## Background
An agricultural rental firm hires out sprayers to growers by the day. For small, wet and steep fields it wants a crop spraying hexacopter: an electric six-rotor drone that carries 10 L of liquid. Its customers get an hour's training. Units will land hard, be hosed down and ride in a pick-up every working day.

## Goals
- Empty a full tank (10 L, 10 kg) in one flight, spraying at 3 bar, with at least 8 minutes in the air.
- Cover a swath of at least 4 m from 2 m above the crop.
- Hover fully loaded on no more than 3.6 kW. Each arm is to be rated for 80 N of lift.
- Pack onto 1.5 x 1.3 m of pick-up floor, under a cover 0.75 m high, without taking off rotors or spray gear.
- Let one person change a propeller, or take the tank out for rinsing, in 10 minutes with hand tools.
- Let the user cut all power by hand, without a tool.

## Constraints
- At most 25 kg at take-off, the limit of the firm's operating class.
- It flies on two packs from the firm's charging pool, giving 44.4 V together. Each is 22.2 V, 16 Ah, 174 x 82 x 60 mm and 1.95 kg, with AS150U plugs.
- It survives a 3 g landing with a full tank; the tank then bears 0.05 bar.
- Pesticide mist and wash water reach every outside surface.
- 150 units a year, built for no more than €3,500 each without packs. All moulds together may cost €30,000.
- The maker is a small machine shop. It has no safe way to cut carbon fibre, and no press for large mouldings.

**Design reasoning**

**Lifting 26 kg on 3.6 kW**

I budget 14.4 kg dry, so 24.4 kg with liquid. Without carbon I expect to overrun that, so I size everything for 26.2 kg. Each rotor then hovers at 26.2 × 9.81 / 6 = 43 N.

Power sets the propeller. A 630 mm disc has 0.312 m², so 43 N costs an ideal 0.32 kW, or 1.94 kW for six. At about 54% from pack to air that is 3.6 kW. A 500 mm propeller would need 4.5 kW. Neighbouring rotors in a hexagon are as far apart as they are from the centre, so a 700 mm radius leaves 70 mm between discs.

At 44.4 V, 3.6 kW is 81 A. The packs hold 710 Wh, and 85% of that lasts 10 minutes. Four 0.4 L/min tips empty 10 L in 6.3 minutes.

The motors drive directly; a reducer would be one more thing to keep spray out of. A flat outrunner of 170 rpm/V gives 0.056 N m per ampere, so a 40 A limit gives 2.2 N m. I estimate 75 N of thrust there, and 47 N at the rated 1.4 N m. Hover takes 1.4 × 43 / 47 = 1.3 N m. Two sealed 10 x 22 x 6 stainless bearings carry the rotor. The lower one takes the thrust against a shoulder; the upper one slides on a wave washer.

At 5,000 rpm a 44 g blade with its centre 134 mm from the shaft pulls 0.044 × 0.134 × 524² = 1.6 kN. Each blade therefore turns on a steel bush seated in hub and hub plate, so the pull doesn't bend a bare screw.

**Arms that hang down**

Spread, the rotors span 2.03 m, so the arms must fold. Folded upward at 330 mm from the centre, the pods would stand over 900 mm high, too tall for the cover. Folded sideways, thrust would work the play of the pivot. I fold them downward, with the pin 24 mm below the tube's axis. Thrust then presses the joint faces together: 80 N × 370 mm = 29.6 N m, or about 560 N at the top edge, 53 mm above the pin. With the 80 N itself the pin bears 566 N. Over 18.1 mm between the cheeks' middles that is at most 2,560 N mm, or 214 MPa; hardened 420 yields above 1,000. The latch above carries only the hanging arm and rotor, about 1 kg: 3.7 N m over 47 mm is 78 N, or 234 N at 3 g.

Folding down sets the height of the craft. The pin is 446 mm above the ground, the rotor 370 mm below it when folded, and the pod's radius is 48 mm. That leaves 28 mm, less 3 mm for the pod's lamp. The blades fold back along the arm; left straight, they would strike the ground as soon as the rotor turned.

The tubes are 6061, 30 x 1.5 mm. At the outer clamp's face the moment is 80 × 508 = 40,600 N mm; over 912 mm³ that is 45 MPa, under half of 6061-T6's fatigue strength of about 97, with 3.7 mm of deflection at the rotor. The bore matters as much. The leads cross the fold 24 mm from the pin and need 38 mm more length when the arm folds. They lie in long coils up to 26 mm across, and a 25 mm tube wouldn't hold them. Rubber bungs grip them at both ends of the arm.

Two split clamps 48 mm apart hold each root. The outer one takes 80 × 560 / 48 = 933 N upward. Two 7075 plates, 1.5 mm thick and 38 mm apart, share this with little weight. Phenolic laminate would be cheaper but has roughly a tenth of the stiffness, so I keep it for the side walls and the controller's deck, which bear little. A moulded body would use up the mould money.

**Tank, legs and boom in one space**

The tank hangs under the middle, so the balance changes little as it empties. It is rotation moulded in HDPE, 3 mm thick, and holds about 11 L to the brim. It clears the legs by more than 10 mm a side, even on its way out. Four level M5 screws, reached from outside, hold its feet to posts. With those and the hose off, it drops 16 mm and slides out.

The legs are 18 x 1 mm tubes leaning out 8°. If two of them take a 3 g landing, each carries 385 N at 56 mm from its socket's mouth: 100 MPa, where the tube yields at about 276. Flanged pillars pass that moment into both plates.

Nozzles under the rotors would need no boom, but would span only 1.4 m and take hoses through the arm folds. A 2.2 m boom on the legs' rails keeps water low and apart from the arms' leads. Its ends fold back 60°; at 90° they would run into the blades of a folded arm. The boom folds first, because the side arms swing down through its place. The fold's friction is set to 5 N m, which is 5.6 N at the tip, so a boom that strikes a post gives way backward.

A bought 12 V diaphragm pump hangs from the middle of the boom. Its bypass opens at 4.5 bar if tips clog.

**Power supply and cut-off**

The packs lie across the roof in series, so pulling either plug cuts everything. Under them a gasketed hatch opens to the distribution board, which has a 40 A fuse for each arm. I leave out a main fuse, since it would stop all six rotors at once. The speed controllers are potted and sit on the pods' covers, where slots let air in and water out. Wetted seals on the tank are FKM.

**What the shop makes**

Moulds go only to the tank and the two hands of blade, 900 of each a year. Plates are laser cut and most fittings milled from 6061 bar, with 5.2 mm inside corners for a 10 mm cutter where there is room. Tubes are sawn, and some are drilled in jigs. Shafts and hinge pins are turned from 420 stainless, hardened and ground.

Assembly starts on the bottom plate: clamps, board and controller, then the gear. The arms are laid in and their caps drawn down from below, so they stay clamped with the roof off. Side walls, roof, hatch and tank follow, then outer booms, packs and propellers.

**Where it stands against the brief**

- 25 kg: missed. Frame with packs, tank and gear is about 9.7 kg, arms 6 × 0.65, rotors 6 × 0.36 and outer booms 2 × 0.24: 16.2 kg. Leads and hoses add about 0.6 kg (power pairs in the arms 0.3, other leads 0.2, hoses 0.1): 16.8 kg dry, 26.8 kg full. That is 2% over the weight I sized for, and adds as much to the hover and landing loads. Within the class it may take only about 8.2 L. Most of that is the price of doing without carbon.
- One tank per flight, 8 minutes: 10 calculated; to be tested.
- 3 bar: the pump is rated for 5; to be tested at the far tips.
- 3.6 kW: missed with a full tank, since 26.8 kg takes 3.6 × (26.8 / 26.2)^1.5 = 3.7 kW. At 25 kg it is 3.4 kW; to be tested.
- 4 m swath: to be tested. The middle nozzles are 1,060 mm apart and the outer pairs 561 mm, so evenness needs watching.
- 80 N an arm: tubes and hinge pins pass on paper; plates and joints are to be tested. The motors give only an estimated 75 N. If the firm means thrust as well as strength, their limits of current and speed must rise, once windings and blades are shown to bear it.
- Packing: met, at 1.33 x 1.13 m and 0.67 m high.
- Daily rides in the pick-up: not shown. Only their own weight keeps the arms folded, so they need a strap, which has still to be drawn.
- Propeller and tank in 10 minutes: two M4 screws and four M5 screws with a hose; to be timed.
- Power off by hand: met with the rotors at rest, missed while they turn: the plugs then lie inside the ring of propellers, so the radio must stop the motors first. The firm has yet to say whether that is enough; if not, a cut-off within reach from outside must be added. If the radio's signal fails on the ground, the flight controller is set to stop the motors by itself; this is to be tested before release.
- Pool packs: met; both lie on the roof and plug into AS150U sockets.
- 3 g landing and 0.05 bar: legs pass on paper; the rest is to be tested. The tank has no baffles, so sloshing is part of that test.
- Mist and wash water: missed in the body, where 2 mm gaps beside the outer clamps let water in to the distribution board. Seals there and a coating on the board aren't in the model yet. Pods and motors are to be tested.
- €3,500 and €30,000: not costed; both must be before release. Metal tubes, bar-stock fittings and only three moulded shapes serve them.

Two more weak spots are mine. Changing a crashed arm means lifting the roof, with 34 screws of its own and four of the hatch. And if one rotor fails, its opposite must throttle back, leaving 4 × 75 = 300 N against a weight of 263 N. The flight controller is therefore set to give up the heading, keep the craft level and land it at once on the other rotors.

Besides what is open above, three matters still hold up its release:

1. Rotor failure: that landing is to be tested on a tether with a full tank; if 37 N of spare lift can't keep it level, it must carry less liquid, and misses the 10 L.
2. Weight: 1.8 kg must go. The tubes and plates weigh 2.8 kg; bought ready cut in carbon of the same size, they would save about 1.2 kg. I have to work out whether thinner ones save the rest, and at what price. If they don't, the firm must say whether 8.2 L will do. The model below has no carbon yet.
3. Lost signal: the flight controller's stop on the ground is to be tested, with the propellers off.

design.py (build123d, millimetres) builds the pieces and their assembly, and ends with product, the parts list, where each made piece names the folder of its shop programs. Its other words: bodies: what moves as one, the first standing still; joins: how the copies of a body hold; joints: a tree, each at 0 in the pose drawn; stops: copies that meet at the end of a range; springs: their two ends; cables: drawn only; order: each copy with the way it comes from, and how far; show: about six seconds of the product at work; yearly: how many are made in a year; spec: the ratings, loads, sizes and flows of such a product; drives: what moves each axis; tools: tool points with their payload; balances: it walks, flies, swims or balances. Part 1 of 4:

FILE: design.py
"""Six-rotor crop sprayer, 10 L: plate body, folding arms, motor pods, tank and folding boom."""

import functools
import math

from build123d import *


# ---- Fasteners and fits
PITCH = {3: 0.5, 4: 0.7, 5: 0.8, 6: 1.0}
CLEAR = {3: 3.4, 4: 4.5, 5: 5.5, 6: 6.6}
CAP_HEAD = {3: (5.5, 3, 2.5), 4: (7, 4, 3), 5: (8.5, 5, 4)}  # ISO 4762: across, high, key
BUTTON_HEAD = {3: (5.7, 1.65, 2), 4: (7.6, 2.2, 2.5), 5: (9.5, 2.75, 3), 6: (10.5, 3.3, 4)}  # ISO 7380
LOCK_NUT = {3: (5.5, 2.4, 4), 4: (7, 3.2, 5), 5: (8, 4.7, 6.2)}  # ISO 10511: flats, hexagon, over all
JAM_NUT = {5: (8, 2.5), 6: (10, 3)}  # ISO 4035: flats, height
SLIP = 0.05  # a slit socket is this much over its tube
LEAD_IN = 0.5
SLIT = 1.2
BLEND = 5.2  # inside corners of milled outlines
WASHER_T = 1
GRIP = 0.02  # a seat is this much under its dowel
PLUG_GRIP = 0.05  # an electric plug is this much tight in its socket
BARB = 0.7  # how far a top-hat grommet swells behind its wall
RIVET_D, RIVET_HOLE, RIVET_HEAD, RIVET_BULB, RIVET_GRIP = 3.2, 3.3, (6.7, 1.3), 4.6, 3.6  # blind rivet 3.2 x 8, as set
TIE_W, TIE_T, TIE_HEAD = 3.6, 1.2, (6.4, 4.6, 6.2)  # cable tie 3.6 x 140

# ---- Layout
ARMS = 6
ARM_ANGLES = [360 / ARMS * k for k in range(ARMS)]
SIDE_ANGLES = [a + 180 / ARMS for a in ARM_ANGLES]
ARM_Z = 470
ROTOR_R = 700
HINGE_R = 330

# ---- Body
PLATE_T = 1.5
PLATE_GAP = 38
PLATE_APOTHEM = 185
PLATE_CORNER = 203
FLOOR_Z = ARM_Z - PLATE_GAP / 2
BELLY_Z = FLOOR_Z - PLATE_T
CEILING_Z = ARM_Z + PLATE_GAP / 2
ROOF_Z = CEILING_Z + PLATE_T
STRIP_L, STRIP_T, STRIP_R = 166, 1.5, 181
STRIP_PLAY = 0.1
TAB_W, TAB_AT, TAB_ROOT = 12, 45, 1.1
TAB_SLOT = (14.7, 1.9)
LAMP_SIDE = 270
LAMP_SIZE = (25, 25, 8)
LAMP_LEAD_AT, LAMP_LEAD_HOLE = 8, 5
SPACER_R, SPACER_D, SPACER_THREAD = 173, 7, 8
PILLAR_D, PILLAR_FLANGE, PILLAR_INBOARD = 14, (40, 4), 15  # takes a leg's moment into both plates
CLAMP_RADII = (140, 188)
CLAMP_W, CLAMP_T, CLAMP_GAP, CLAMP_SCREW_AT = 48, 8, 1, 20
CLAMP_H = (PLATE_GAP - CLAMP_GAP) / 2
GROMMET_HOLE, GROMMET_BORE, GROMMET_D, GROMMET_LIP = 16, 12, 21, 2
HATCH_OPENING, HATCH_SCREW_AT = (124, 108, 15), (74, 24)  # under the packs
HATCH_GASKET_W, HATCH_GASKET_T, HATCH_LIFT = 7, 3, 2  # spacers let the screws squeeze the foam by a third
HATCH_Z = ROOF_Z + HATCH_LIFT
BELLY_GROMMET = (150, -58)
ROOF_GROMMET, ROOF_GROMMET_SIZES = (28, 138), (5, 3, 8, 1.5)  # hole, bore, flange and lip; it closes round the antenna's lead

# ---- Arms
TUBE_D, TUBE_WALL = 30, 1.5
TUBE_START = 130
SLEEVE_D, SLEEVE_FLATS, SLEEVE_L = 35, 34, 29
SOCKET_D, SOCKET_DEPTH, CABLE_BORE = TUBE_D + 0.1, 35, 26
BUSH_BORE, BUSH_L, BUSH_EDGE = 14, 4.6, 2  # keeps the leads on the axis where an arm folds
ARM_LEADS = ((-1.5, 8), (4, 3))  # power pair and signal lead: beside the axis, and across
BUNG_T, BUNG_SQUEEZE, BUNG_DROP = 6, 0.3, 3  # grips the leads and shuts the tube at each end of an arm
LUG_W, LUG_L, LUG_DROP = 14, 11, 26.5
PINCH_AT, PINCH_DROP = 5, 22  # from the sleeve's mouth, under its axis
RIVET_AT, CLOCKING_HOLE = 16, 3.2
SLIT_RUN, SLIT_SAW_D, SLIT_OVER = 8, 40, 3  # how far the saw runs in, and past the bore
COLLAR_L, COLLAR_W, COLLAR_TOP = 11, 24, 29
HINGE_HALF = COLLAR_L + SLEEVE_L
PIN_D, PIN_DROP, KNUCKLE_R, KNUCKLE_PLAY = 5, 24, 6, 0.2
HEEL = 10  # under the pin; the two mitred heels meet when the arm is folded
TONGUE_W = 10
FORK_GAP = TONGUE_W + 2 * WASHER_T + KNUCKLE_PLAY
PIN_PLAY, PIN_HEAD, PIN_L, PIN_RELIEF_D = 0.04, (8, 2), 27, 4.6
CLIP_GROOVE, CLIP_GROOVE_W, CLIP_D, CLIP_T = 4, 0.8, 9, 0.7  # DIN 6799 4
FOLD = 90
LATCH_W, LATCH_SLOT, LATCH_FLOOR = 8, 8.4, 18
LATCH_PIN_D, LATCH_PIN_AT, LATCH_PIN_Z = 4, 6, 23
LATCH_TAIL, LATCH_NOSE, LATCH_BACK, LATCH_HUB, LATCH_HOOK = 16, 21, 6.5, 4.5, 2.5  # from its pivot
LATCH_BORE, LATCH_PLAY, LATCH_LIFT = 4.03, 0.35, 21.5
LATCH_UNDERCUT = 10  # the arm's weight draws the hook shut
LATCH_DROOP, LATCH_TOE = 3, (3.5, 5.5)  # with the arm folded it rests on this toe, its ramp in the catch pin's way
SPRING_AT, SPRING_D, SPRING_WIRE, SPRING_COILS, SPRING_FREE = 16, 5, 0.6, 7, 14  # 7 N shut, 14 N lifted
SPRING_SEAT_D, SPRING_FOOT, SPRING_HEAD = 6, 16.5, 27
SPRING_L = SPRING_HEAD - SPRING_FOOT

# ---- Pods: heights are from the arm's axis
POD_D, POD_WALL, POD_H = 96, 2, SLEEVE_D
POD_PAD, POD_BLEND = 53, 7.5
POD_MOUTH = POD_PAD + SLEEVE_L
POD_INNER_FLAT, POD_CEILING = 43, 14
POD_LOBE_R, POD_LOBE_D, POD_LOBE_THREAD = 43.5, 7, 8
POD_WINDOW_R, POD_WINDOW_D, POD_CENTRE_HOLE = 33, 14, 24
POD_LAMP_D, POD_LAMP_Z = 12, -9
COVER_T = 1
COVER_SLOT_W, COVER_SLOTS = 4, ((23, 50), (30, 40), (37, 26))  # off the axis, and length; air comes in and water runs out
ESC_SIZE, ESC_SHIFT = (64, 36, 16), 6
BASE_Z, BASE_D, BASE_T, BASE_HUB_D, BASE_H = 16.5, 48, 6, 30, 17
BASE_SCREW_R, BASE_SHOULDER_D = 18, 19
BEARING_BORE, BEARING_D, BEARING_W, BALL_D = 10, 22, 6, 3.2  # 6900-2RS C3
WAVE_WASHER, WAVE_H = (17.8, 21.6, 0.3), 1.2  # 2.06 high when free, it preloads the bearings with 30 N
STATOR_D, STATOR_YOKE_D, STATOR_H, SLOTS = 83, 54, 8, 24
TOOTH_W, SHOE_W, SHOE_T, COIL_W, COIL_END = 3.4, 8.4, 1.5, 6.6, 3
STATOR_Z = BASE_Z + BASE_T
RING_D, RING_WALL, RING_H, MAGNET_T, MAGNET_W, POLES = 93, 2.5, 10, 2, 8, 28
RING_Z = STATOR_Z + (STATOR_H - RING_H) / 2
GLUE = 0.04
SHIM_D, SHIM_BORE = 14, 10.1
JOURNAL_D, BEARING_SEAT_D = BEARING_BORE + 0.005, BEARING_D - 0.01  # k5 and M7; the lower bearing's shoulder takes the thrust
FLOATING_SEAT_D = BEARING_D + 0.015  # G6: the upper outer ring slides
BELL_Z, BELL_TOP, BELL_EDGE = 18.5, 36.5, 2
BELL_CEILING = BASE_Z + BASE_H + WASHER_T
BELL_STEP_D, BELL_BOSS_D, HUB_Z = 90, 32, 42
BELL_VENTS, BELL_VENT_H, BELL_VENT_Z, VENT_SAW_D, VENT_SAW_R = 12, 2, 32.4, 25, 56  # the turning bell draws air up through the windings and out of these slots
SHAFT_HEAD, SHAFT_PRESS, SHAFT_RELIEF, SHAFT_THREAD = (14, 3), 0.03, (9.4, 1.5), 10
SHAFT_L = HUB_Z - BASE_Z - 0.2
INNER_TUBE_L = HINGE_R - HINGE_HALF + SOCKET_DEPTH - TUBE_START
OUTER_TUBE_START = HINGE_R + HINGE_HALF - SOCKET_DEPTH
OUTER_TUBE_L = ROTOR_R - POD_MOUTH + SOCKET_DEPTH - OUTER_TUBE_START
CLOCKING_AT, INNER_RIVET_AT = CLAMP_RADII[0] - TUBE_START, INNER_TUBE_L - SOCKET_DEPTH + RIVET_AT
OUTER_RIVET_AT = (SOCKET_DEPTH - RIVET_AT, OUTER_TUBE_L - SOCKET_DEPTH + RIVET_AT)
OUTER_TUBE_END = OUTER_TUBE_START + OUTER_TUBE_L

# ---- Propellers, 630 x 200 pitch
PROP_D = 630
BLADE_AT, BLADE_ROOT_R, BLADE_ROOT_T, BLADE_NECK, BLADE_HOLE = 25, 12, 6, 15, 8.1
PIVOT_SEAT, PIVOT_SEAT_DEPTH, PIVOT_D, PIVOT_BORE = 8, 2, 7.9, 5.1  # a bush takes each blade's pull of 1.6 kN
BLADE_SPRING, BLADE_SPRING_GAP = (8.4, 16, 0.5), 0.7  # DIN 137 M8 gives the friction, whatever the root's thickness; drawn flat
BLADE_FOLD = 90
HUB_T, HUB_PLATE_T, HUB_END_R, HUB_WAIST_R, HUB_SCREW_AT = 6, 3, 13, 17, 11
HUB_BLOCK_W = 2 * (BLADE_AT - BLADE_ROOT_R - KNUCKLE_PLAY)
HUB_H = HUB_T + BLADE_ROOT_T + 2 * WASHER_T + BLADE_SPRING_GAP
PIVOT_L = PIVOT_SEAT_DEPTH + HUB_H - HUB_T + HUB_PLATE_T + 0.1  # proud of the plate, so that its screw clamps it tight
BLADE_Z = HUB_Z + HUB_T + WASHER_T + BLADE_ROOT_T / 2
BLADE_ROWS = [  # from the pivot: station, leading edge, trailing edge, pitch angle, thickness, edge land
    (BLADE_NECK, BLADE_ROOT_R, -BLADE_ROOT_R, 0, BLADE_ROOT_T, BLADE_ROOT_T),
    (27, 13, -15, 9, 5.2, 3.2),
    (43, 17, -23, 17, 4.5, 1.5),
    (63, 20, -29, 20, 4.3, 1),
    (88, 20, -30, 17, 4.1, 1),
    (120, 19, -28, 13, 3.8, 1),
    (160, 17, -24, 10, 3.4, 1),
    (200, 14, -20, 8.5, 3, 1),
    (240, 11, -16, 7, 2.5, 1),
    (268, 8, -13, 6.5, 2.1, 1),
    (282, 4, -11, 6, 1.8, 1),
    (PROP_D / 2 - BLADE_AT, -1, -9, 6, 1.5, 1),
]
BLADE_CAMBER = 0.035
PROP_POSE = 90

# ---- Landing gear
LEG_D, LEG_WALL = 18, 1
LEG_X, LEG_Y, LEG_LEAN = 138, 104, 8
FOAM_D, FOAM_BORE, FOAM_L = 32, 17.5, 125
SKID_Z, SKID_L, RAIL_Z = FOAM_D / 2, 500, 138
FITTING_D, FITTING_FLATS = 26, 24
LEG_SOCKET_FLANGE, LEG_SOCKET_FLOOR, LEG_SOCKET_H = 5, 8, 38
LEG_SOCKET_EAR, LEG_SOCKET_EAR_R, LEG_SOCKET_BOLT, LEG_SOCKET_SLIT = (22, 14), 7, 26, 24
TEE_PINCH, TEE_FLOOR, TEE_H, TEE_BOLT = 12.5, 16, 40, 29
TEE_PLAY = 0.3  # in its socket, so that the pinch screw shuts the through bore first
LEG_HOLE = 4.2
LEG_TIE_AT, LEG_LEADS = (110, 190), ((-3.4, 10.1, 1.5), (-9, 8.2, 3))  # down the leg; place and radius of the meter's and the pump's lead beside it
PLUG_T, PLUG_DEPTH, PLUG_RIB = 4, 12, 0.3
LEAN = math.radians(LEG_LEAN)
SKID_X = LEG_X + (BELLY_Z - SKID_Z) * math.tan(LEAN)
RAIL_X = LEG_X + (BELLY_Z - RAIL_Z) * math.tan(LEAN)
LEG_L = round((BELLY_Z - SKID_Z) / math.cos(LEAN) - LEG_SOCKET_FLOOR - TEE_FLOOR, 2)
RAIL_L = 2 * (LEG_Y - TEE_FLOOR)
LEG_TOP_HOLE, TEE_HOLE_AT = LEG_SOCKET_BOLT - LEG_SOCKET_FLOOR, TEE_BOLT - TEE_FLOOR

# ---- Boom
BOOM_D, BOOM_WALL = 16, 1
BOOM_Y, BOOM_RISE, BOOM_SPAN = -30, 20, 2200
BOOM_Z = RAIL_Z + BOOM_RISE
BOOM_HINGE_X, BOOM_FOLD = 213, 60  # on its back stop it lies between two folded arms
KNUCKLE_BODY, SPIGOT_L, SPIGOT_PLAY, KNUCKLE_HOLE = 15, 26, 0.25, 5.1
SPRING_WASHER = (5.3, 11, 1.2)  # DIN 6796 M5; its nut is tightened until the boom takes 5 N m to fold; drawn flat
CENTRE_BOOM_L = 2 * (BOOM_HINGE_X - KNUCKLE_BODY)
OUTER_BOOM_L = BOOM_SPAN / 2 - BOOM_HINGE_X - KNUCKLE_BODY
CROSS_W, CROSS_EAR_W, CROSS_EAR, CROSS_SCREW = 24, 12, 20, 16
BOOM_CLAMP_L, BOOM_CLAMP_D, BOOM_CLAMP_EAR, BOOM_CLAMP_SCREW, BOOM_CLAMP_FOOT = 18, 22, 19, 15, 17
BOOM_CLAMP_W, BOOM_CLAMP_BLEND = 12, 3.2
NOZZLE_X = (530, BOOM_SPAN / 2 - BOOM_CLAMP_L / 2)
NOZZLE_D, NOZZLE_PORT_Z, NOZZLE_PORT_L, NOZZLE_VALVE_Z, NOZZLE_BODY_H = 16, 10, 28, 24, 39
NOZZLE_HEAD, NOZZLE_THREAD, NOZZLE_STUD_L = (20, 8), 6, 16  # a steel stud in a brass insert
TIP_THREAD, TIP_PITCH = 7, 1.5
HOSE_D, HOSE_TIE_X = 8, sum(NOZZLE_X) / 2
PUMP_X, PUMP_HANGER_AT = 12, 23
BRACKET_SIZE, BRACKET_T, PUMP_FEET = (66, 56), 2, (44, 42)
PUMP_HEAD, PUMP_FOOT_H, PUMP_MOTOR, PUMP_CAP = (64, 54), 5, (50, 52), (36, 18)
PUMP_FLANGE_T, PUMP_FLANGE_SCREW, PUMP_BOSS = 2, 21, (24, 8)
PUMP_PORT_AT, PUMP_PORT_D, PUMP_PORT_L = -8, 13.2, 7  # G1/4
BYPASS_AT, BYPASS_CAP = 17, (18, 10)  # over the valve that returns water to the inlet above 4.5 bar
BRACKET_Z = BOOM_Z - BOOM_CLAMP_FOOT - BRACKET_T
PUMP_Z = BRACKET_Z - PUMP_FOOT_H - PUMP_HEAD[1] / 2
METER_L, HOSE_TEE_REACH, NIPPLE_HEX, CONNECTOR_L, CONNECTOR_INSERT = 42, 16, (20, 5.5), 26, 23

# ---- Tank
TANK_WALL = 3
TANK_TOP = 413
INSERT_AT, INSERT_D, INSERT_H, INSERT_THREAD = (74, 146), 12, 12, 10  # blind, moulded in
INSERT_FLATS, INSERT_FLANGE_T, INSERT_FLANGE_DEPTH = 16, 4, 4  # the wall closes round this hexagon
FOOT_LEG, FOOT_T, FOOT_W, FOOT_HOLE, FOOT_HOLE_AT, FOOT_SCREW_Z = 25, 3, 20, 8, 13.5, 18  # the wide hole takes up the tank's shrinkage
FOOT_WASHER = (6.4, 18, 1.6)  # ISO 7093
TANK_POST_W, TANK_POST_H, TANK_POST_THREAD = 14, 26, 10
TANK_POST_AT = (INSERT_AT[0] - FOOT_HOLE_AT - TANK_POST_W / 2, INSERT_AT[1])
TANK_SCREW_DROP = BELLY_Z - TANK_TOP - FOOT_SCREW_Z
TANK_ROWS = [  # depth under the top, half width, reach toward the lamp side, reach toward the filler
    (178, 24, 36, 24),
    (171, 48, 84, 48),
    (157, 78, 132, 78),
    (137, 103, 162, 106),
    (112, 121, 179, 134),
    (86, 129, 186, 164),
    (58, 131, 189, 208),
    (32, 129, 189, 252),
    (15, 125, 186, 262),
    (5, 120, 181, 259),
    (0, 113, 174, 252),
]
TANK_FULLNESS = (3.2, 2.6)
TANK_DEPTH = TANK_ROWS[0][0]
TANK_BAND, TANK_BROW, TANK_FLUTE, TANK_FLUTE_R, TANK_EDGE_R = 44, 30, 176, 8, 7
NECK_Y, NECK_D, NECK_BORE, NECK_H, NECK_PITCH = 218, 50, 40, 22, 4
NECK_HOLE, NECK_FLANGE = 45, (60, 3)
VENT_AT, VENT_TURN = (-88, -116), 15  # the elbow is turned so that its hose passes the leg's socket
ELBOW_RISE, ELBOW_REACH, ELBOW_STEM_D = 13, 24, 12.8  # the stem squeezes its grommet by a fifth
GASKET_T, GASKET_SQUEEZE = 2, 0.4
BOSS_HOLE, BOSS_FLANGE, BOSS_D, BOSS_H = 24, (36, 3), 26, 10  # the outlet's welded boss
OUTLET_THREAD_D, OUTLET_STUD_L, OUTLET_HEX = 16.66, 12, (24, 5)  # G3/8
STRAINER_D, STRAINER_L, STRAINER_RISE, STRAINER_REACH = 13, 36, 14, 46
COCK_AT, COCK_D, COCK_BORE, COCK_HOUSING, COCK_HANDLE = 22, 12, 8, (18, 20), (28, 4, 7)

# ---- Supply and electronics
PACK_SIZE, PACK_Y, PACK_GAP = (174, 82, 60), -10, 1
PACK_PAD_T = 4  # squeezed by the straps, it still keeps the packs off the hatch screws
PACK_Z = HATCH_Z + PLATE_T + PACK_PAD_T
PACKS_W = 2 * PACK_SIZE[1] + PACK_GAP
STRAP_X, STRAP_W, STRAP_T = 53, 25, 1.2
LOOP_SIZE, LOOP_TUNNEL, LOOP_SCREW_AT = (41, 7, 5), (27, 2), 17  # the straps end on these, so that the roof has no slots
LOOP_Y = (PACKS_W - LOOP_SIZE[1]) / 2
HATCH_SIZE = (PACK_SIZE[0], 146)
INLET_AT, INLET_BODY, INLET_SCREW_AT, INLET_FLANGE, INLET_DROP = (-128, 50), (15, 30), 20, (18, 48, 5), 5  # AS150U
INLET_CUT_OUT = (INLET_BODY[0] + 0.4, INLET_BODY[1] + 0.4, 2)
INLET_PLUG_H, INLET_POLE = 20, 7.5
BALANCE_PLUG, BALANCE_AT = (9, 20, 5), ((-158, -14), (-152, 12))  # JST-XH, 7 poles
MAST_Y, MAST_D, MAST_WALL, ANTENNA_Z = 130, 8, 1, 651
MAST_BASE_D, MAST_BASE_T, MAST_STEM_D, MAST_BASE_H, MAST_GRIP, MAST_SCREW_R = 32, 6, 13, 60, 25, 11.5
ANTENNA_D, ANTENNA_H, ANTENNA_GRIP = 50, 14, 10
MAST_Z = ROOF_Z + MAST_BASE_H - MAST_GRIP
MAST_L = ANTENNA_Z - MAST_Z
BOARD_APOTHEM, BOARD_T, BOARD_HOLES, BOARD_HOLE, BOARD_LIFT = 58, 2, 45, 3.2, 5
BOARD_Z = FLOOR_Z + BOARD_LIFT
BOARD_INLET_R, BOARD_INLET_ANGLE, BOARD_INLET_HOLE = 50, 150, 5
TERMINAL_D, TERMINAL_H, TERMINAL_THREAD = 12, 9, 8
EYE_PALM, EYE_BARREL, EYE_REACH = (11, 2), (6.8, 9), 20.5  # ring terminal 10 mm2, M6
AUX_MODULES, AUX_R, AUX_PITCH, AUX_HOLE = ("Power module", "Pump regulator"), 58, 4.8, 1.6
OUTLET_PIN_BACK, OUTLET_PITCH, OUTLET_PIN_HOLE = 7.65, 7.2, 2.7  # XT60PW-F
OUTLET_R, OUTLET_SIZE, OUTLET_NOSE, ARM_PLUG_L = 57.5, (9.5, 15.5, 8.4), (7.7, 13.8, 6.6), 20  # XT60, from the face that its plug meets
STANDOFF_H, DECK_SIZE = 10, 56
DECK_Z = BOARD_Z + BOARD_T + STANDOFF_H
CONTROLLER_SIZE, PAD_T = (38, 54, 14), 3
CONTROLLER_Z = DECK_Z + STRIP_T + PAD_T
MODULE_R = 112
MODULES = {  # side of the body, size along and across that side's normal, height
    "Power module": (270, (32, 50, 13)),
    "Pump regulator": (330, (34, 47, 24)),
    "Telemetry radio": (30, (26, 48, 11)),
    "Receiver": (90, (24, 42, 13)),
}
AERIAL_SIDES, AERIAL_AT, AERIAL_HOLE = {30: 1, 150: -1}, 40, 6.5  # two far sides, each toward its far corner
SMA_D, SMA_PITCH, SMA_L, SMA_GRIP, SMA_HEX, SMA_TAIL = 6.35, 0.706, 11, 5, (8, 2), (4, 10)  # SMA bulkhead socket, 1/4-36
WHIP_D, WHIP_L, WHIP_OUT = 9, 108, 15.5  # they hang clear of the metal plates, in sight of the pilot below

X, Y, Z = Vector(1, 0, 0), Vector(0, 1, 0), Vector(0, 0, 1)
ON_FLOOR = (Align.CENTER, Align.CENTER, Align.MIN)
HANGING = (Align.CENTER, Align.CENTER, Align.MAX)


# ---- Features that many pieces share
def facing(at, way):
    """A place whose z points along way."""
    return Plane(origin=at, z_dir=way).location


def polar(radius, angle, across=0):
    """A point at a radius and angle, moved anticlockwise across that line."""
    c, s = math.cos(math.radians(angle)), math.sin(math.radians(angle))
    return (radius * c - across * s, radius * s + across * c)


def rod(at, way, d, length, mode=Mode.ADD):
    with Locations(facing(at, way)):
        Cylinder(d / 2, length, align=ON_FLOOR, mode=mode)


def hole(at, way, d, depth, lead_in=0):
    rod(at, way, d, depth, Mode.SUBTRACT)
    if lead_in:
        with Locations(facing(at, way)):
            Cone(d / 2 + lead_in, d / 2, lead_in, align=ON_FLOOR, mode=Mode.SUBTRACT)


def core_depth(size, depth):
    """How deep the tap drill goes for a blind thread."""
    return depth + 3 * PITCH[size]


def blind_thread(at, way, size, depth):
    hole(at, way, size, depth)
    hole(at, way, size - PITCH[size], core_depth(size, depth))


def turned(profile):
    """A half section of (radius, height) points, ready to revolve about z."""
    with BuildSketch(Plane.XZ) as section:
        Polygon(*profile, align=None)
    return section.sketch


def belt(circles):
    """The outline that a band takes round circles (x, y, radius), listed anticlockwise."""
    with BuildSketch() as outline:
        corners = []
        for (x0, y0, r0), (x1, y1, r1) in zip(circles, circles[1:] + circles[:1]):
            normal = math.atan2(y1 - y0, x1 - x0) - math.acos((r0 - r1) / math.hypot(x1 - x0, y1 - y0))
            corners += [(x + r * math.cos(normal), y + r * math.sin(normal)) for x, y, r in ((x0, y0, r0), (x1, y1, r1))]
        with BuildLine():
            for k, (_, _, r) in enumerate(circles):
                a, b, c, d = (corners[(2 * k + i) % len(corners)] for i in (-2, -1, 0, 1))
                TangentArc(b, c, tangent=Vector(b) - Vector(a))
                Line(c, d)
        make_face()
    return outline.sketch


def tube(d, wall, length, cross_holes=(), cross_d=0):
    """A length of tube along x, drilled through along y."""
    with BuildPart() as piece:
        with BuildSketch(Plane.YZ):
            Circle(d / 2)
            Circle(d / 2 - wall, mode=Mode.SUBTRACT)
        extrude(amount=length)
        for x in cross_holes:
            hole((x, -d / 2, 0), Y, cross_d, d)
    return piece.part


# ---- Body
def plate_outline():
    """The hexagon with the holes and slots that both plates have."""
    with BuildSketch() as outline:
        RegularPolygon(PLATE_APOTHEM, ARMS, major_radius=False)
        RegularPolygon(PLATE_CORNER, ARMS, major_radius=False, rotation=180 / ARMS, mode=Mode.INTERSECT)
        fillet(outline.vertices(), 5)
        with Locations(*frame_screws()):
            Circle(CLEAR[3] / 2, mode=Mode.SUBTRACT)
        with Locations(*[Location(polar(STRIP_R, a, s), a + 90) for a in SIDE_ANGLES for s in (-TAB_AT, TAB_AT)]):
            SlotOverall(*TAB_SLOT, mode=Mode.SUBTRACT)
    return outline.sketch


def clamp_screws():
    return [polar(r, a, s) for a in ARM_ANGLES for r in CLAMP_RADII for s in (-CLAMP_SCREW_AT, CLAMP_SCREW_AT)]


def hatch_screws():
    return corners(*HATCH_SCREW_AT)


def spacer_places():
    return [polar(SPACER_R, a) for a in SIDE_ANGLES] + hatch_screws()


def frame_screws():
    return clamp_screws() + spacer_places()


def corners(x, y):
    return [(x, -y), (x, y), (-x, y), (-x, -y)]


def leg_pillars():
    return corners(LEG_X - PILLAR_INBOARD, LEG_Y)


def pillar_holes():
    """For the screws of a leg, which stands toward +x."""
    ear_x, ear_y = LEG_SOCKET_EAR
    return [(PILLAR_INBOARD, 0), (PILLAR_INBOARD - ear_x, -ear_y), (PILLAR_INBOARD - ear_x, ear_y)]


def leg_screws():
    return [(x + math.copysign(1, x) * dx, y + dy) for x, y in leg_pillars() for dx, dy in pillar_holes()]


def inlet_places():
    return [(INLET_AT[0], s * INLET_AT[1]) for s in (-1, 1)]


def mast_screws():
    return [polar(MAST_SCREW_R, 90 + 120 * k) for k in range(3)]


def strap_loops():
    return [(x, PACK_Y + y) for x, y in corners(STRAP_X, LOOP_Y)]


def loop_screws():
    return [(x + s * LOOP_SCREW_AT, y) for x, y in strap_loops() for s in (-1, 1)]


def clamp_middles():
    """Of the inner clamps, whose screws also clock the tubes, then of the outer ones."""
    return [polar(r, a) for r in CLAMP_RADII for a in ARM_ANGLES]


def board_posts():
    return corners(BOARD_HOLES / 2, BOARD_HOLES / 2)


def board_inlets():
    """For the plus and the minus lead."""
    return [polar(BOARD_INLET_R, s * BOARD_INLET_ANGLE) for s in (1, -1)]


def outlet_pins():
    return [polar(OUTLET_R - OUTLET_PIN_BACK, a, s * OUTLET_PITCH / 2) for a in ARM_ANGLES for s in (-1, 1)]


def aux_pins():
    return [polar(AUX_R, MODULES[name][0], s * AUX_PITCH / 2) for name in AUX_MODULES for s in (-1, 1)]


def roof_screws():
    """Under the mast's base and the two battery sockets."""
    return [(x, MAST_Y + y) for x, y in mast_screws()] + [(x, y + s * INLET_SCREW_AT) for x, y in inlet_places() for s in (-1, 1)]


def make_top_plate():
    with BuildPart() as plate:
        with BuildSketch():
            add(plate_outline())
            with Locations(*roof_screws(), *loop_screws(), *leg_pillars()):
                Circle(CLEAR[3] / 2, mode=Mode.SUBTRACT)
            with Locations((0, PACK_Y)):
                RectangleRounded(*HATCH_OPENING, mode=Mode.SUBTRACT)
            with Locations(*inlet_places()):
                RectangleRounded(*INLET_CUT_OUT, mode=Mode.SUBTRACT)
            with Locations(ROOF_GROMMET):
                Circle(ROOF_GROMMET_SIZES[0] / 2, mode=Mode.SUBTRACT)
        extrude(amount=PLATE_T)
    return plate.part


def make_bottom_plate():
    with BuildPart() as plate:
        with BuildSketch():
            add(plate_outline())
            with Locations(*board_posts(), *clamp_middles()):
                Circle(CLEAR[3] / 2, mode=Mode.SUBTRACT)
            with Locations(*leg_screws()):
                Circle(CLEAR[4] / 2, mode=Mode.SUBTRACT)
            with Locations(*corners(*TANK_POST_AT)):
                Circle(CLEAR[6] / 2, mode=Mode.SUBTRACT)
            with Locations(BELLY_GROMMET):
                Circle(GROMMET_HOLE / 2, mode=Mode.SUBTRACT)
        extrude(amount=PLATE_T)
    return plate.part


def make_side_strip():
    with BuildPart() as strip:
        with BuildSketch() as outline:
            Rectangle(STRIP_L, PLATE_GAP - 2 * STRIP_PLAY)
            with GridLocations(2 * TAB_AT, 0, 2, 1):
                Rectangle(TAB_W, PLATE_GAP + 2 * (PLATE_T - 2 * STRIP_PLAY))
            fillet([v for v in outline.vertices() if abs(v.X) < STRIP_L / 2 - 1 and abs(v.Y) < PLATE_GAP / 2], TAB_ROOT)
        extrude(amount=STRIP_T)
    return strip.part


def make_lamp_strip():
    with BuildPart() as strip:
        add(make_side_strip())
        hole((LAMP_LEAD_AT, 0, 0), Z, LAMP_LEAD_HOLE, STRIP_T)
    return strip.part


def make_aerial_strip():
    with BuildPart() as strip:
        add(make_side_strip())
        hole((AERIAL_AT, 0, 0), Z, AERIAL_HOLE, STRIP_T)
    return strip.part


def leg_pillar_profile():
    stem, flange, flange_t = PILLAR_D / 2, PILLAR_FLANGE[0] / 2, PILLAR_FLANGE[1]
    return [(stem - LEAD_IN, PLATE_GAP), (stem, PLATE_GAP - LEAD_IN), (stem, flange_t + 3), (stem + 3, flange_t), (flange, flange_t), (flange, 0)]


def make_leg_pillar():
    """The leg's screws go through its flange, and its top is screwed to the roof."""
    with BuildPart() as pillar:
        revolve(turned([*leg_pillar_profile(), (0, 0), (0, PLATE_GAP)]), Axis.Z)
        blind_thread((0, 0, PLATE_GAP), -Z, 3, SPACER_THREAD)
        for x, y in pillar_holes():
            hole((x, y, 0), Z, CLEAR[4], PILLAR_FLANGE[1])
    return pillar.part


def make_spacer():
    with BuildPart() as spacer:
        Cylinder(SPACER_D / 2, PLATE_GAP, align=ON_FLOOR)
        chamfer(spacer.edges().filter_by(GeomType.CIRCLE), LEAD_IN)
        blind_thread((0, 0, 0), Z, 3, SPACER_THREAD)
        blind_thread((0, 0, PLATE_GAP), -Z, 3, SPACER_THREAD)
    return spacer.part


def clamp_half(screw_hole):
    """Half a tube clamp, standing on the face that meets its plate."""
    with BuildPart() as half:
        Box(CLAMP_T, CLAMP_W, CLAMP_H, align=ON_FLOOR)
        hole((-CLAMP_T / 2, 0, PLATE_GAP / 2), X, TUBE_D, CLAMP_T)
        for side in (-1, 1):
            hole((0, side * CLAMP_SCREW_AT, 0), Z, screw_hole, CLAMP_H)
    return half.part


def make_root_clamp():
    with BuildPart() as clamp:
        add(clamp_half(CLEAR[3]))
        hole((0, 0, 0), Z, 3, CLAMP_H)  # for the screw that holds it to the plate
    return clamp.part


def make_root_cap():
    """Drawn onto the tube from below, so that the arms stay clamped while the roof is off."""
    return clamp_half(3)


def make_controller_deck():
    with BuildPart() as deck:
        with BuildSketch():
            RectangleRounded(DECK_SIZE, DECK_SIZE, 5)
            with Locations(*board_posts()):
                Circle(CLEAR[3] / 2, mode=Mode.SUBTRACT)
        extrude(amount=STRIP_T)
    return deck.part


def make_distribution_board():
    with BuildPart() as board:
        with BuildSketch():
            RegularPolygon(BOARD_APOTHEM, ARMS, major_radius=False, rotation=180 / ARMS)
            for places, d in ((board_posts(), BOARD_HOLE), (board_inlets(), BOARD_INLET_HOLE), (outlet_pins(), OUTLET_PIN_HOLE), (aux_pins(), AUX_HOLE)):
                with Locations(*places):
                    Circle(d / 2, mode=Mode.SUBTRACT)
        extrude(amount=BOARD_T)
    return board.part


def under_the_packs(thickness, hole_d):
    with BuildPart() as layer:
        with BuildSketch():
            with Locations((0, PACK_Y)):
                RectangleRounded(*HATCH_SIZE, 4)
            with Locations(*hatch_screws()):
                Circle(hole_d / 2, mode=Mode.SUBTRACT)
        extrude(amount=thickness)
    return layer.part


def make_hatch():
    """Four screws open the way to the controller, and to the board with its terminals."""
    return under_the_packs(PLATE_T, CLEAR[3])


def make_hatch_gasket():
    with BuildPart() as gasket:
        with BuildSketch():
            opening = RectangleRounded(*HATCH_OPENING)
            offset(amount=HATCH_GASKET_W)
            add(opening, mode=Mode.SUBTRACT)
        extrude(amount=HATCH_GASKET_T)
    return gasket.part


def make_strap_loop():
    with BuildPart() as loop:
        Box(*LOOP_SIZE, align=ON_FLOOR)
        Box(LOOP_TUNNEL[0], LOOP_SIZE[1], LOOP_TUNNEL[1], align=ON_FLOOR, mode=Mode.SUBTRACT)
        for side in (-1, 1):
            hole((side * LOOP_SCREW_AT, 0, 0), Z, 3, LOOP_SIZE[2])
    return loop.part


def make_battery_pad():
    return under_the_packs(PACK_PAD_T, BUTTON_HEAD[3][0] + 1.3)


def make_controller_pad():
    with BuildPart() as pad:
        with BuildSketch():
            RectangleRounded(CONTROLLER_SIZE[0] - 2, CONTROLLER_SIZE[1] - 2, 4)
        extrude(amount=PAD_T)
    return pad.part


def mast_base_profile():
    flange, stem = MAST_BASE_D / 2, MAST_STEM_D / 2
    return [(stem - 1, MAST_BASE_H), (stem, MAST_BASE_H - 1), (stem, MAST_BASE_T + 1), (stem + 1, MAST_BASE_T), (flange, MAST_BASE_T), (flange, 0)]


def make_mast_base():
    with BuildPart() as base:
        revolve(turned([*mast_base_profile(), (0, 0), (0, MAST_BASE_H)]), Axis.Z)
        hole((0, 0, MAST_BASE_H), -Z, MAST_D + 2 * SLIP, MAST_GRIP)
        for x, y in mast_screws():
            hole((x, y, 0), Z, 3, MAST_BASE_T)
    return base.part


def make_mast():
    return tube(MAST_D, MAST_WALL, MAST_L)


# ---- Arms
def make_inner_tube():
    with BuildPart() as piece:
        add(tube(TUBE_D, TUBE_WALL, INNER_TUBE_L, [INNER_RIVET_AT], RIVET_HOLE))
        hole((CLOCKING_AT, 0, 0), -Z, CLOCKING_HOLE, TUBE_D)
    return piece.part


def make_outer_tube():
    return tube(TUBE_D, TUBE_WALL, OUTER_TUBE_L, OUTER_RIVET_AT, RIVET_HOLE)


def make_lead_bung():
    with BuildPart() as bung:
        with BuildSketch():
            Circle(TUBE_D / 2 - TUBE_WALL + BUNG_SQUEEZE)
            add(belt([(y, -BUNG_DROP, d / 2) for y, d in ARM_LEADS]), mode=Mode.SUBTRACT)
        extrude(amount=BUNG_T)
    return bung.part


def ring_with_lugs(width, low, high, ring=SLEEVE_D, flats=SLEEVE_FLATS, blend=BLEND):
    """A ring with two flats, and a bar across it from low to high that is blended into it."""
    with BuildSketch() as section:
        Circle(ring / 2)
        with Locations((0, (low + high) / 2)):
            Rectangle(width, high - low)
        fillet([v for v in section.vertices() if abs(math.hypot(v.X, v.Y) - ring / 2) < 0.01 and abs(abs(v.X) - width / 2) < 0.01], blend)
        Rectangle(flats, 4 * ring, mode=Mode.INTERSECT)
    return section.sketch


def sleeve_section():
    return Plane.YZ * ring_with_lugs(LUG_W, -LUG_DROP, 0)


def collar_section():
    return Plane.YZ * ring_with_lugs(COLLAR_W, -PIN_DROP - HEEL, COLLAR_TOP)


def add_tube_sleeve(mouth, run_out=0):
    """The slit sleeve that grips an arm tube; it opens toward -x at x = mouth."""
    extrude(Pos(mouth, 0, 0) * sleeve_section(), SLEEVE_L)
    with BuildSketch(Plane.XZ) as relief:
        with Locations((mouth + LUG_L, -SLEEVE_D / 2)):
            Rectangle(SLEEVE_L - LUG_L + run_out, LUG_DROP, align=(Align.MIN, Align.MAX))
        fillet(relief.vertices().group_by(Axis.Y)[-1], BLEND)
    extrude(relief.sketch, SLEEVE_FLATS / 2, both=True, mode=Mode.SUBTRACT)
    hole((mouth, 0, 0), X, SOCKET_D, SOCKET_DEPTH, LEAD_IN)
    hole((mouth + SOCKET_DEPTH, 0, 0), X, CABLE_BORE, HINGE_HALF - SOCKET_DEPTH)
    hole((mouth + RIVET_AT, -SLEEVE_D / 2, 0), Y, RIVET_HOLE, SLEEVE_D)
    hole((mouth + PINCH_AT, 0, -PINCH_DROP), Y, CLEAR[3], LUG_W / 2)
    hole((mouth + PINCH_AT, 0, -PINCH_DROP), -Y, 3, LUG_W / 2)
    with BuildSketch(Plane.XZ) as slit:
        with Locations(slit_saw_end(mouth)):
            Circle(SLIT_SAW_D / 2)
            Rectangle(SLIT_SAW_D, SLIT_SAW_D, align=(Align.MAX, Align.CENTER))
    extrude(slit.sketch, SLIT / 2, both=True, mode=Mode.SUBTRACT)


def slit_saw_end(mouth):
    """Where the centre of the slitting saw stops, as x and z."""
    return (mouth + SLIT_RUN, SLIT_OVER - (TUBE_D + SLIT_SAW_D) / 2)


def hinge_half(knuckles):
    """Half an arm hinge: the joint face is x = 0, the tube comes from -x; knuckles are (from, to) across it."""
    with BuildPart() as half:
        extrude(collar_section(), -COLLAR_L)
        add_tube_sleeve(-HINGE_HALF)
        with Locations((0, 0, -SLEEVE_D / 2)):
            Box(2 * (KNUCKLE_R + KNUCKLE_PLAY), SLEEVE_D, PIN_DROP, align=HANGING, mode=Mode.SUBTRACT)
        for y0, y1 in knuckles:
            with BuildSketch(Plane.XZ.offset(-y1)):
                with Locations((0, -PIN_DROP)):
                    Circle(KNUCKLE_R)
                with Locations((0, -PIN_DROP - HEEL)):
                    Rectangle(COLLAR_L, PIN_DROP + HEEL - SLEEVE_D / 2, align=(Align.MAX, Align.MIN))
            extrude(amount=y1 - y0)
        with BuildSketch(Plane.XZ):
            with Locations((0, -PIN_DROP)):
                Polygon((KNUCKLE_R, -KNUCKLE_R), (-KNUCKLE_R, -KNUCKLE_R), (-COLLAR_L, -COLLAR_L), (KNUCKLE_R, -COLLAR_L), align=None)
        extrude(amount=COLLAR_W, both=True, mode=Mode.SUBTRACT)
        hole((0, -COLLAR_W / 2, -PIN_DROP), Y, PIN_D, COLLAR_W)
        with Locations((0, 0, LATCH_FLOOR)):
            Box(2 * COLLAR_L, LATCH_SLOT, COLLAR_TOP, align=ON_FLOOR, mode=Mode.SUBTRACT)
        hole((-LATCH_PIN_AT, -COLLAR_W / 2, LATCH_PIN_Z), Y, LATCH_PIN_D - GRIP, COLLAR_W)
    return half.part


def make_hinge_fork():
    with BuildPart() as fork:
        add(hinge_half([(-COLLAR_W / 2, -FORK_GAP / 2), (FORK_GAP / 2, COLLAR_W / 2)]))
        hole((-SPRING_AT, 0, SPRING_FOOT), Z, SPRING_SEAT_D, SPRING_L)
    return fork.part


def make_hinge_tongue():
    return hinge_half([(-TONGUE_W / 2, TONGUE_W / 2)])


def hinge_pin_profile():
    shank, head, groove = (PIN_D - PIN_PLAY) / 2, PIN_HEAD[0] / 2, COLLAR_W + KNUCKLE_PLAY
    return [(0, -PIN_HEAD[1]), (head, -PIN_HEAD[1]), (head, 0), (PIN_RELIEF_D / 2, 0), (PIN_RELIEF_D / 2, CLIP_GROOVE_W), (shank, CLIP_GROOVE_W), (shank, groove),
            (CLIP_GROOVE / 2, groove), (CLIP_GROOVE / 2, groove + CLIP_GROOVE_W), (shank, groove + CLIP_GROOVE_W), (shank, PIN_L - LEAD_IN), (shank - LEAD_IN, PIN_L), (0, PIN_L)]


def make_hinge_pin():
    with BuildPart() as pin:
        revolve(turned(hinge_pin_profile()), Axis.Z)
    return pin.part


def make_cable_bush():
    """Its eased mouth is at z = 0."""
    with BuildPart() as bush:
        Cylinder((CABLE_BORE - SLIP) / 2, BUSH_L, align=HANGING)
        hole((0, 0, 0), -Z, BUSH_BORE, BUSH_L, BUSH_EDGE)
    return bush.part


def latch_outline():
    """A hook on its pivot at the origin, with a thumb tail toward -x, a toe to rest on, and a sloping nose that rides over the catch pin."""
    pin, undercut = LATCH_PIN_D / 2, math.radians(LATCH_UNDERCUT)
    heel, toe = (polar(x, LATCH_DROOP, LATCH_FLOOR - LATCH_PIN_Z) for x in LATCH_TOE)
    root, tip = (2 * LATCH_PIN_AT + (pin + LATCH_PLAY) / math.cos(undercut) + z * math.tan(undercut) for z in (pin, -LATCH_HOOK))
    with BuildSketch() as outline:
        Polygon((-LATCH_TAIL, LEAD_IN), (0, LEAD_IN), (0, -LATCH_HUB), heel, toe, (LATCH_HUB + 3, pin), (root, pin), (tip, -LATCH_HOOK), (tip + 1, -LATCH_HOOK),
                (LATCH_NOSE, LATCH_BACK - 3), (LATCH_NOSE - 3, LATCH_BACK), (-LATCH_TAIL, LATCH_BACK), align=None)
        Circle(LATCH_HUB)
        fillet([v for v in outline.vertices() if abs(v.Y - pin) < 0.01 or v.Y > LATCH_BACK - 0.01 or (abs(v.Y - LEAD_IN) < 0.01 and v.X > 1 - LATCH_TAIL)], 1.6)
    return Plane.XZ * outline.sketch


def make_latch():
    with BuildPart() as latch:
        extrude(latch_outline(), LATCH_W / 2, both=True)
        hole((0, -LATCH_W / 2, 0), Y, LATCH_BORE, LATCH_W)
        hole((LATCH_PIN_AT - SPRING_AT, 0, SPRING_HEAD - LATCH_PIN_Z), -Z, SPRING_SEAT_D, LATCH_BACK)
    return latch.part


def make_latch_spring():
    return make_washer(SPRING_D - 2 * SPRING_WIRE, SPRING_D, SPRING_L)


# ---- Pods and motors
def pod_lobes():
    return [polar(POD_LOBE_R, 45 + 90 * k) for k in range(4)]


def motor_screws():
    return [polar(BASE_SCREW_R, 45 + 90 * k) for k in range(4)]


def pod_windows():
    return [polar(POD_WINDOW_R, 90 * k) for k in range(4)]


def pod_outline(pad=POD_PAD):
    with BuildSketch() as outline:
        Circle(POD_D / 2)
        Rectangle(pad, SLEEVE_FLATS, align=(Align.MAX, Align.CENTER))
        fillet([v for v in outline.vertices() if -POD_D / 2 < v.X < 0], POD_BLEND)
    return outline.sketch


def pod_room():
    with BuildSketch() as room:
        Circle(POD_D / 2 - POD_WALL)
        with Locations((-POD_INNER_FLAT, 0)):
            Rectangle(POD_D, POD_D, align=(Align.MAX, Align.CENTER), mode=Mode.SUBTRACT)
        with Locations(*pod_lobes()):
            Circle(POD_LOBE_D / 2, mode=Mode.SUBTRACT)
        fillet([v for v in room.vertices() if abs(v.Y) > 1 and math.hypot(v.X, v.Y) > POD_LOBE_R + 2], BLEND)
    return room.sketch


def make_motor_mount():
    """The lower half of a pod: open below for its controller, with a deck for the motor and a sleeve for the tube."""
    with BuildPart() as mount:
        extrude(pod_outline(), POD_H / 2, both=True)
        extrude(Plane.XY.offset(POD_CEILING) * pod_room(), -POD_H, mode=Mode.SUBTRACT)
        add_tube_sleeve(-POD_MOUTH, 2 * BLEND)
        hole((0, 0, BASE_Z), Z, BASE_D + SLIP, POD_H)
        hole((0, 0, POD_CEILING), Z, POD_CENTRE_HOLE, POD_H)
        for x, y in pod_windows():
            hole((x, y, POD_CEILING), Z, POD_WINDOW_D, POD_H)
        for x, y in motor_screws():
            hole((x, y, POD_CEILING), Z, CLEAR[4], POD_H)
        for x, y in pod_lobes():
            blind_thread((x, y, -POD_H / 2), Z, 3, POD_LOBE_THREAD)
        hole((POD_D / 2, 0, POD_LAMP_Z), -X, POD_LAMP_D, 2 * POD_WALL)
    return mount.part


def make_pod_cover():
    with BuildPart() as cover:
        with BuildSketch():
            Circle(POD_D / 2)
            with Locations(*pod_lobes()):
                Circle(CLEAR[3] / 2, mode=Mode.SUBTRACT)
            for y, length in COVER_SLOTS:
                with GridLocations(0, 2 * y, 1, 2):
                    SlotOverall(length, COVER_SLOT_W, mode=Mode.SUBTRACT)
        extrude(amount=COVER_T)
    return cover.part


def motor_base_profiles():
    """Outside, upper bearing seat and lower bearing seat, each from its end face."""
    flange, hub, shoulder = BASE_D / 2, BASE_HUB_D / 2, BASE_SHOULDER_D / 2
    upper, lower = ([(d / 2 + LEAD_IN, 0), (d / 2, LEAD_IN), (d / 2, depth), (shoulder, depth)] for d, depth in ((FLOATING_SEAT_D, BEARING_W + WAVE_H), (BEARING_SEAT_D, BEARING_W)))
    return [(hub - LEAD_IN, BASE_H), (hub, BASE_H - LEAD_IN), (hub, BASE_T), (flange, BASE_T), (flange, 0)], [(r, BASE_H - z) for r, z in upper], lower


def make_motor_base():
    outside, upper, lower = motor_base_profiles()
    with BuildPart() as base:
        revolve(turned([*outside, *lower, *upper[::-1]]), Axis.Z)
        for x, y in motor_screws():
            hole((x, y, 0), Z, 4, BASE_T)
    return base.part


def motor_bell_profiles():
    """Inside from the rim, which is at z = 0, and outside from the boss."""
    seat, step, boss = (RING_D + GLUE) / 2, BELL_STEP_D / 2, BELL_BOSS_D / 2
    ring_top, ceiling, top, boss_top = (z - BELL_Z for z in (RING_Z + RING_H, BELL_CEILING, BELL_TOP, HUB_Z))
    return [(seat + LEAD_IN, 0), (seat, LEAD_IN), (seat, ring_top), (step, ring_top), (step, ceiling)], [(boss, boss_top), (boss, top + 1), (boss + 1, top), (POD_D / 2, top)]

def make_motor_bell():
    """With its magnets and shaft in, it is balanced by putty under its top"""
    inside, outside = motor_bell_profiles()
    ceiling, boss_top = BELL_CEILING - BELL_Z, HUB_Z - BELL_Z
    with BuildPart() as bell:
        revolve(turned([*inside, (0, ceiling), (0, boss_top), *outside, (POD_D / 2, 0)]), Axis.Z)
        fillet(bell.edges().filter_by(GeomType.CIRCLE).group_by(SortBy.RADIUS)[-1].sort_by(Axis.Z)[-1], BELL_EDGE)
        hole((0, 0, boss_top), -Z, BEARING_BORE, boss_top, LEAD_IN)
        for side in (-1, 1):
            hole((0, side * HUB_SCREW_AT, ceiling), Z, 4, boss_top)
        with BuildSketch(Plane.XY.offset(BELL_VENT_Z - BELL_Z)):
            with PolarLocations(VENT_SAW_R, BELL_VENTS):
                Circle(VENT_SAW_D / 2)
        extrude(amount=BELL_VENT_H, mode=Mode.SUBTRACT)
    return bell.part


def make_motor_shaft():
    """Its head bears on the bell at z = 0."""
    head, journal, relief, seat = SHAFT_HEAD[0] / 2, JOURNAL_D / 2, SHAFT_RELIEF[0] / 2, (BEARING_BORE + SHAFT_PRESS) / 2
    seat_l = HUB_Z - BELL_CEILING
    with BuildPart() as shaft:
        revolve(turned([(0, SHAFT_HEAD[1]), (head - LEAD_IN, SHAFT_HEAD[1]), (head, SHAFT_HEAD[1] - LEAD_IN), (head, 0), (relief, 0), (relief, -SHAFT_RELIEF[1]), (seat, -SHAFT_RELIEF[1]),
                        (seat, -seat_l), (journal, -seat_l), (journal, LEAD_IN - SHAFT_L), (journal - LEAD_IN, -SHAFT_L), (0, -SHAFT_L)]), Axis.Z)
        blind_thread((0, 0, -SHAFT_L), Z, 4, SHAFT_THREAD)
    return shaft.part


def make_bearing_spacer():
    """Stands between the inner rings, so that the shaft screw doesn't draw through the balls."""
    return make_washer(SHIM_BORE, SHIM_D, BASE_H - 2 * BEARING_W)


def make_wave_washer():
    """Three waves, at its working height."""
    *rims, thickness = WAVE_WASHER
    rise = (WAVE_H - thickness) / 2
    edges = [Edge.make_spline([(*polar(d / 2, a), rise + polar(rise, 3 * a)[0]) for a in range(0, 360, 10)], periodic=True) for d in rims]
    with BuildPart() as washer:
        extrude(Face.make_surface_from_curves(*edges), amount=thickness, dir=Z)
    return washer.part


def make_stator_core():
    with BuildPart() as core:
        with BuildSketch():
            Circle(STATOR_D / 2)
            Circle(STATOR_D / 2 - SHOE_T, mode=Mode.SUBTRACT)
            with PolarLocations(STATOR_D / 2, SLOTS, 180 / SLOTS):
                Rectangle(4 * SHOE_T, math.pi * STATOR_D / SLOTS - SHOE_W, mode=Mode.SUBTRACT)
            with PolarLocations((STATOR_D + STATOR_YOKE_D) / 4 - 1, SLOTS):
                Rectangle((STATOR_D - STATOR_YOKE_D) / 2, TOOTH_W)
            Circle(STATOR_YOKE_D / 2)
            Circle((BASE_HUB_D + GLUE) / 2, mode=Mode.SUBTRACT)
        extrude(amount=STATOR_H)
    return core.part


def make_stator_winding():
    length = (STATOR_D - STATOR_YOKE_D) / 2 - SHOE_T - 1.5
    with BuildPart() as winding:
        with BuildSketch(*[Plane(origin=(*polar(STATOR_YOKE_D / 2 + 0.5, 360 / SLOTS * k), STATOR_H / 2), x_dir=Z, z_dir=(*polar(1, 360 / SLOTS * k), 0)) for k in range(SLOTS)]):
            RectangleRounded(STATOR_H + 2 * COIL_END, COIL_W, 2.5)
            Rectangle(STATOR_H, TOOTH_W, mode=Mode.SUBTRACT)
        extrude(amount=length)
        with BuildSketch(Plane.XY.offset(STATOR_H + 0.5)):  # the links from coil to coil
            Circle(STATOR_YOKE_D / 2 + 1.5)
            Circle(STATOR_YOKE_D / 2 - 1, mode=Mode.SUBTRACT)
        extrude(amount=1.5)
    return winding.part


def make_magnet_ring():
    with BuildPart() as ring:
        with BuildSketch():
            Circle(RING_D / 2)
            Circle(RING_D / 2 - RING_WALL, mode=Mode.SUBTRACT)
            with PolarLocations(RING_D / 2 - RING_WALL - MAGNET_T / 2, POLES):
                Rectangle(MAGNET_T, MAGNET_W)
        extrude(amount=RING_H)
    return ring.part


def add_ball_track(d, mode):
    with Locations((0, 0, BEARING_W / 2)):
        Torus((BEARING_BORE + BEARING_D) / 4, d / 2, mode=mode)


def make_inner_race():
    """With its balls, drawn as one ring"""
    with BuildPart() as race:
        add(make_washer(BEARING_BORE, 13.8, BEARING_W))
        add_ball_track(BALL_D, Mode.ADD)
    return race.part


def make_outer_race():
    """With its two seals."""
    with BuildPart() as race:
        add(make_washer(14.4, BEARING_D, BEARING_W))
        chamfer(race.edges().filter_by(GeomType.CIRCLE).group_by(SortBy.RADIUS)[-1], 0.3)
        add_ball_track(BALL_D + 2 * SLIP, Mode.SUBTRACT)
    return race.part


def make_pod_lamp():
    with BuildPart() as lamp:
        Cylinder((POD_LAMP_D - SLIP) / 2, 6)
        fillet(lamp.edges().sort_by(Axis.Z)[-1], 2.5)
    return lamp.part


# ---- Propellers
def hub_outline():
    return belt([(BLADE_AT, 0, HUB_END_R), (0, HUB_WAIST_R - HUB_END_R, HUB_END_R), (-BLADE_AT, 0, HUB_END_R), (0, HUB_END_R - HUB_WAIST_R, HUB_END_R)])


def make_hub():
    with BuildPart() as hub:
        extrude(hub_outline(), HUB_H)
        for side in (-1, 1):
            with Locations((side * (HUB_BLOCK_W / 2 + BLADE_AT), 0, HUB_T)):
                Box(2 * BLADE_AT, 4 * HUB_WAIST_R, HUB_H, align=ON_FLOOR, mode=Mode.SUBTRACT)
            hole((side * BLADE_AT, 0, 0), Z, 5, HUB_T)
            hole((side * BLADE_AT, 0, HUB_T), -Z, PIVOT_SEAT, PIVOT_SEAT_DEPTH)
            hole((0, side * HUB_SCREW_AT, 0), Z, CLEAR[4], HUB_H)
        hole((0, 0, 0), Z, SHAFT_HEAD[0] + SLIP, HUB_H, LEAD_IN)
    return hub.part


def make_hub_plate():
    with BuildPart() as plate:
        extrude(hub_outline(), HUB_PLATE_T)
        for side in (-1, 1):
            hole((side * BLADE_AT, 0, 0), Z, PIVOT_SEAT, HUB_PLATE_T)
            hole((0, side * HUB_SCREW_AT, 0), Z, CLEAR[4], HUB_PLATE_T)
    return plate.part


def make_blade_bush():
    return make_washer(PIVOT_BORE, PIVOT_D, PIVOT_L)


def blade_skins(row, hand=1):
    """Points on the upper and the lower skin of one section, from leading to trailing edge."""
    station, lead, trail, pitch, thick, land = row
    upper, lower = [], []
    for share in (0, 0.06, 0.17, 0.33, 0.55, 0.78, 1):
        y = lead + (trail - lead) * share
        mean = y * math.tan(math.radians(pitch)) + bool(pitch) * BLADE_CAMBER * (lead - trail) * 4 * share * (1 - share)
        half = (land + (thick - land) * 2.6 * math.sqrt(share) * (1 - share)) / 2
        upper.append((station, hand * y, mean + half))
        lower.append((station, hand * y, mean - half))
    return upper, lower


def blade_section(row, hand):
    upper, lower = blade_skins(row, hand)
    steps = list(range(len(upper)))
    return Face(Wire([Edge.make_spline([Vector(p) for p in upper], parameters=steps), Edge.make_line(upper[-1], lower[-1]),
                      Edge.make_spline([Vector(p) for p in lower[::-1]], parameters=steps), Edge.make_line(lower[0], upper[0])]))


def blade(hand):
    """A blade along +x from its pivot; hand 1 leads toward +y. The two of a propeller are paired by weight, within 0.1 g."""
    with BuildPart() as piece:
        with BuildSketch():
            Circle(BLADE_ROOT_R)
            Rectangle(BLADE_NECK, 2 * BLADE_ROOT_R, align=(Align.MIN, Align.CENTER))
            Circle(BLADE_HOLE / 2, mode=Mode.SUBTRACT)
        extrude(amount=BLADE_ROOT_T / 2, both=True)
        loft([blade_section(row, hand) for row in BLADE_ROWS])
    return piece.part


def make_blade_ccw():
    return blade(1)


def make_blade_cw():
    with BuildPart() as piece:
        add(make_blade_ccw())
        mirror(about=Plane.XZ, mode=Mode.REPLACE)
    return piece.part


# ---- Landing gear
def fitting_section():
    with BuildSketch() as section:
        Circle(FITTING_D / 2)
        Rectangle(FITTING_D, FITTING_FLATS, mode=Mode.INTERSECT)
    return section.sketch


def add_leg_grip(floor, top, bolt, slit_to, play=SLIP):
    """Bore, slit and cross bolt of a socket along z for a gear tube."""
    hole((0, 0, top), -Z, LEG_D + play, top - floor, LEAD_IN)
    hole((0, -FITTING_D / 2, bolt), Y, LEG_HOLE, FITTING_D)
    with Locations((0, 0, slit_to)):
        Box(2 * FITTING_D, SLIT, top, align=ON_FLOOR, mode=Mode.SUBTRACT)


def leg_socket_face():
    """The face that meets the bottom plate, in the socket's own coordinates; its z points into the socket."""
    return Plane(origin=(0, 0, 0), x_dir=(math.cos(LEAN), 0, -math.sin(LEAN)), z_dir=(math.sin(LEAN), 0, math.cos(LEAN)))


def leg_socket_threads():
    ear_x, ear_y = LEG_SOCKET_EAR
    return [leg_socket_face().from_local_coords(p) for p in ((0, 0, 0), (ear_x, -ear_y, 0), (ear_x, ear_y, 0))]


def leg_socket_flange():
    ear_x, ear_y = LEG_SOCKET_EAR
    return belt([(0, 0, FITTING_D / 2), (ear_x, -ear_y, LEG_SOCKET_EAR_R), (ear_x, ear_y, LEG_SOCKET_EAR_R)])


def make_leg_socket():
    """The leg leaves along +z; +x points to the middle of the craft."""
    with BuildPart() as socket:
        extrude(Plane.XY.offset(LEG_SOCKET_FLANGE) * leg_socket_flange(), -3 * LEG_SOCKET_FLANGE)
        extrude(fitting_section(), LEG_SOCKET_H)
        split(bisect_by=leg_socket_face())
        add_leg_grip(LEG_SOCKET_FLOOR, LEG_SOCKET_H, LEG_SOCKET_BOLT, LEG_SOCKET_H - LEG_SOCKET_SLIT)
        for at in leg_socket_threads():
            hole(at, leg_socket_face().z_dir, 4, LEG_SOCKET_FLOOR + 2)
    return socket.part
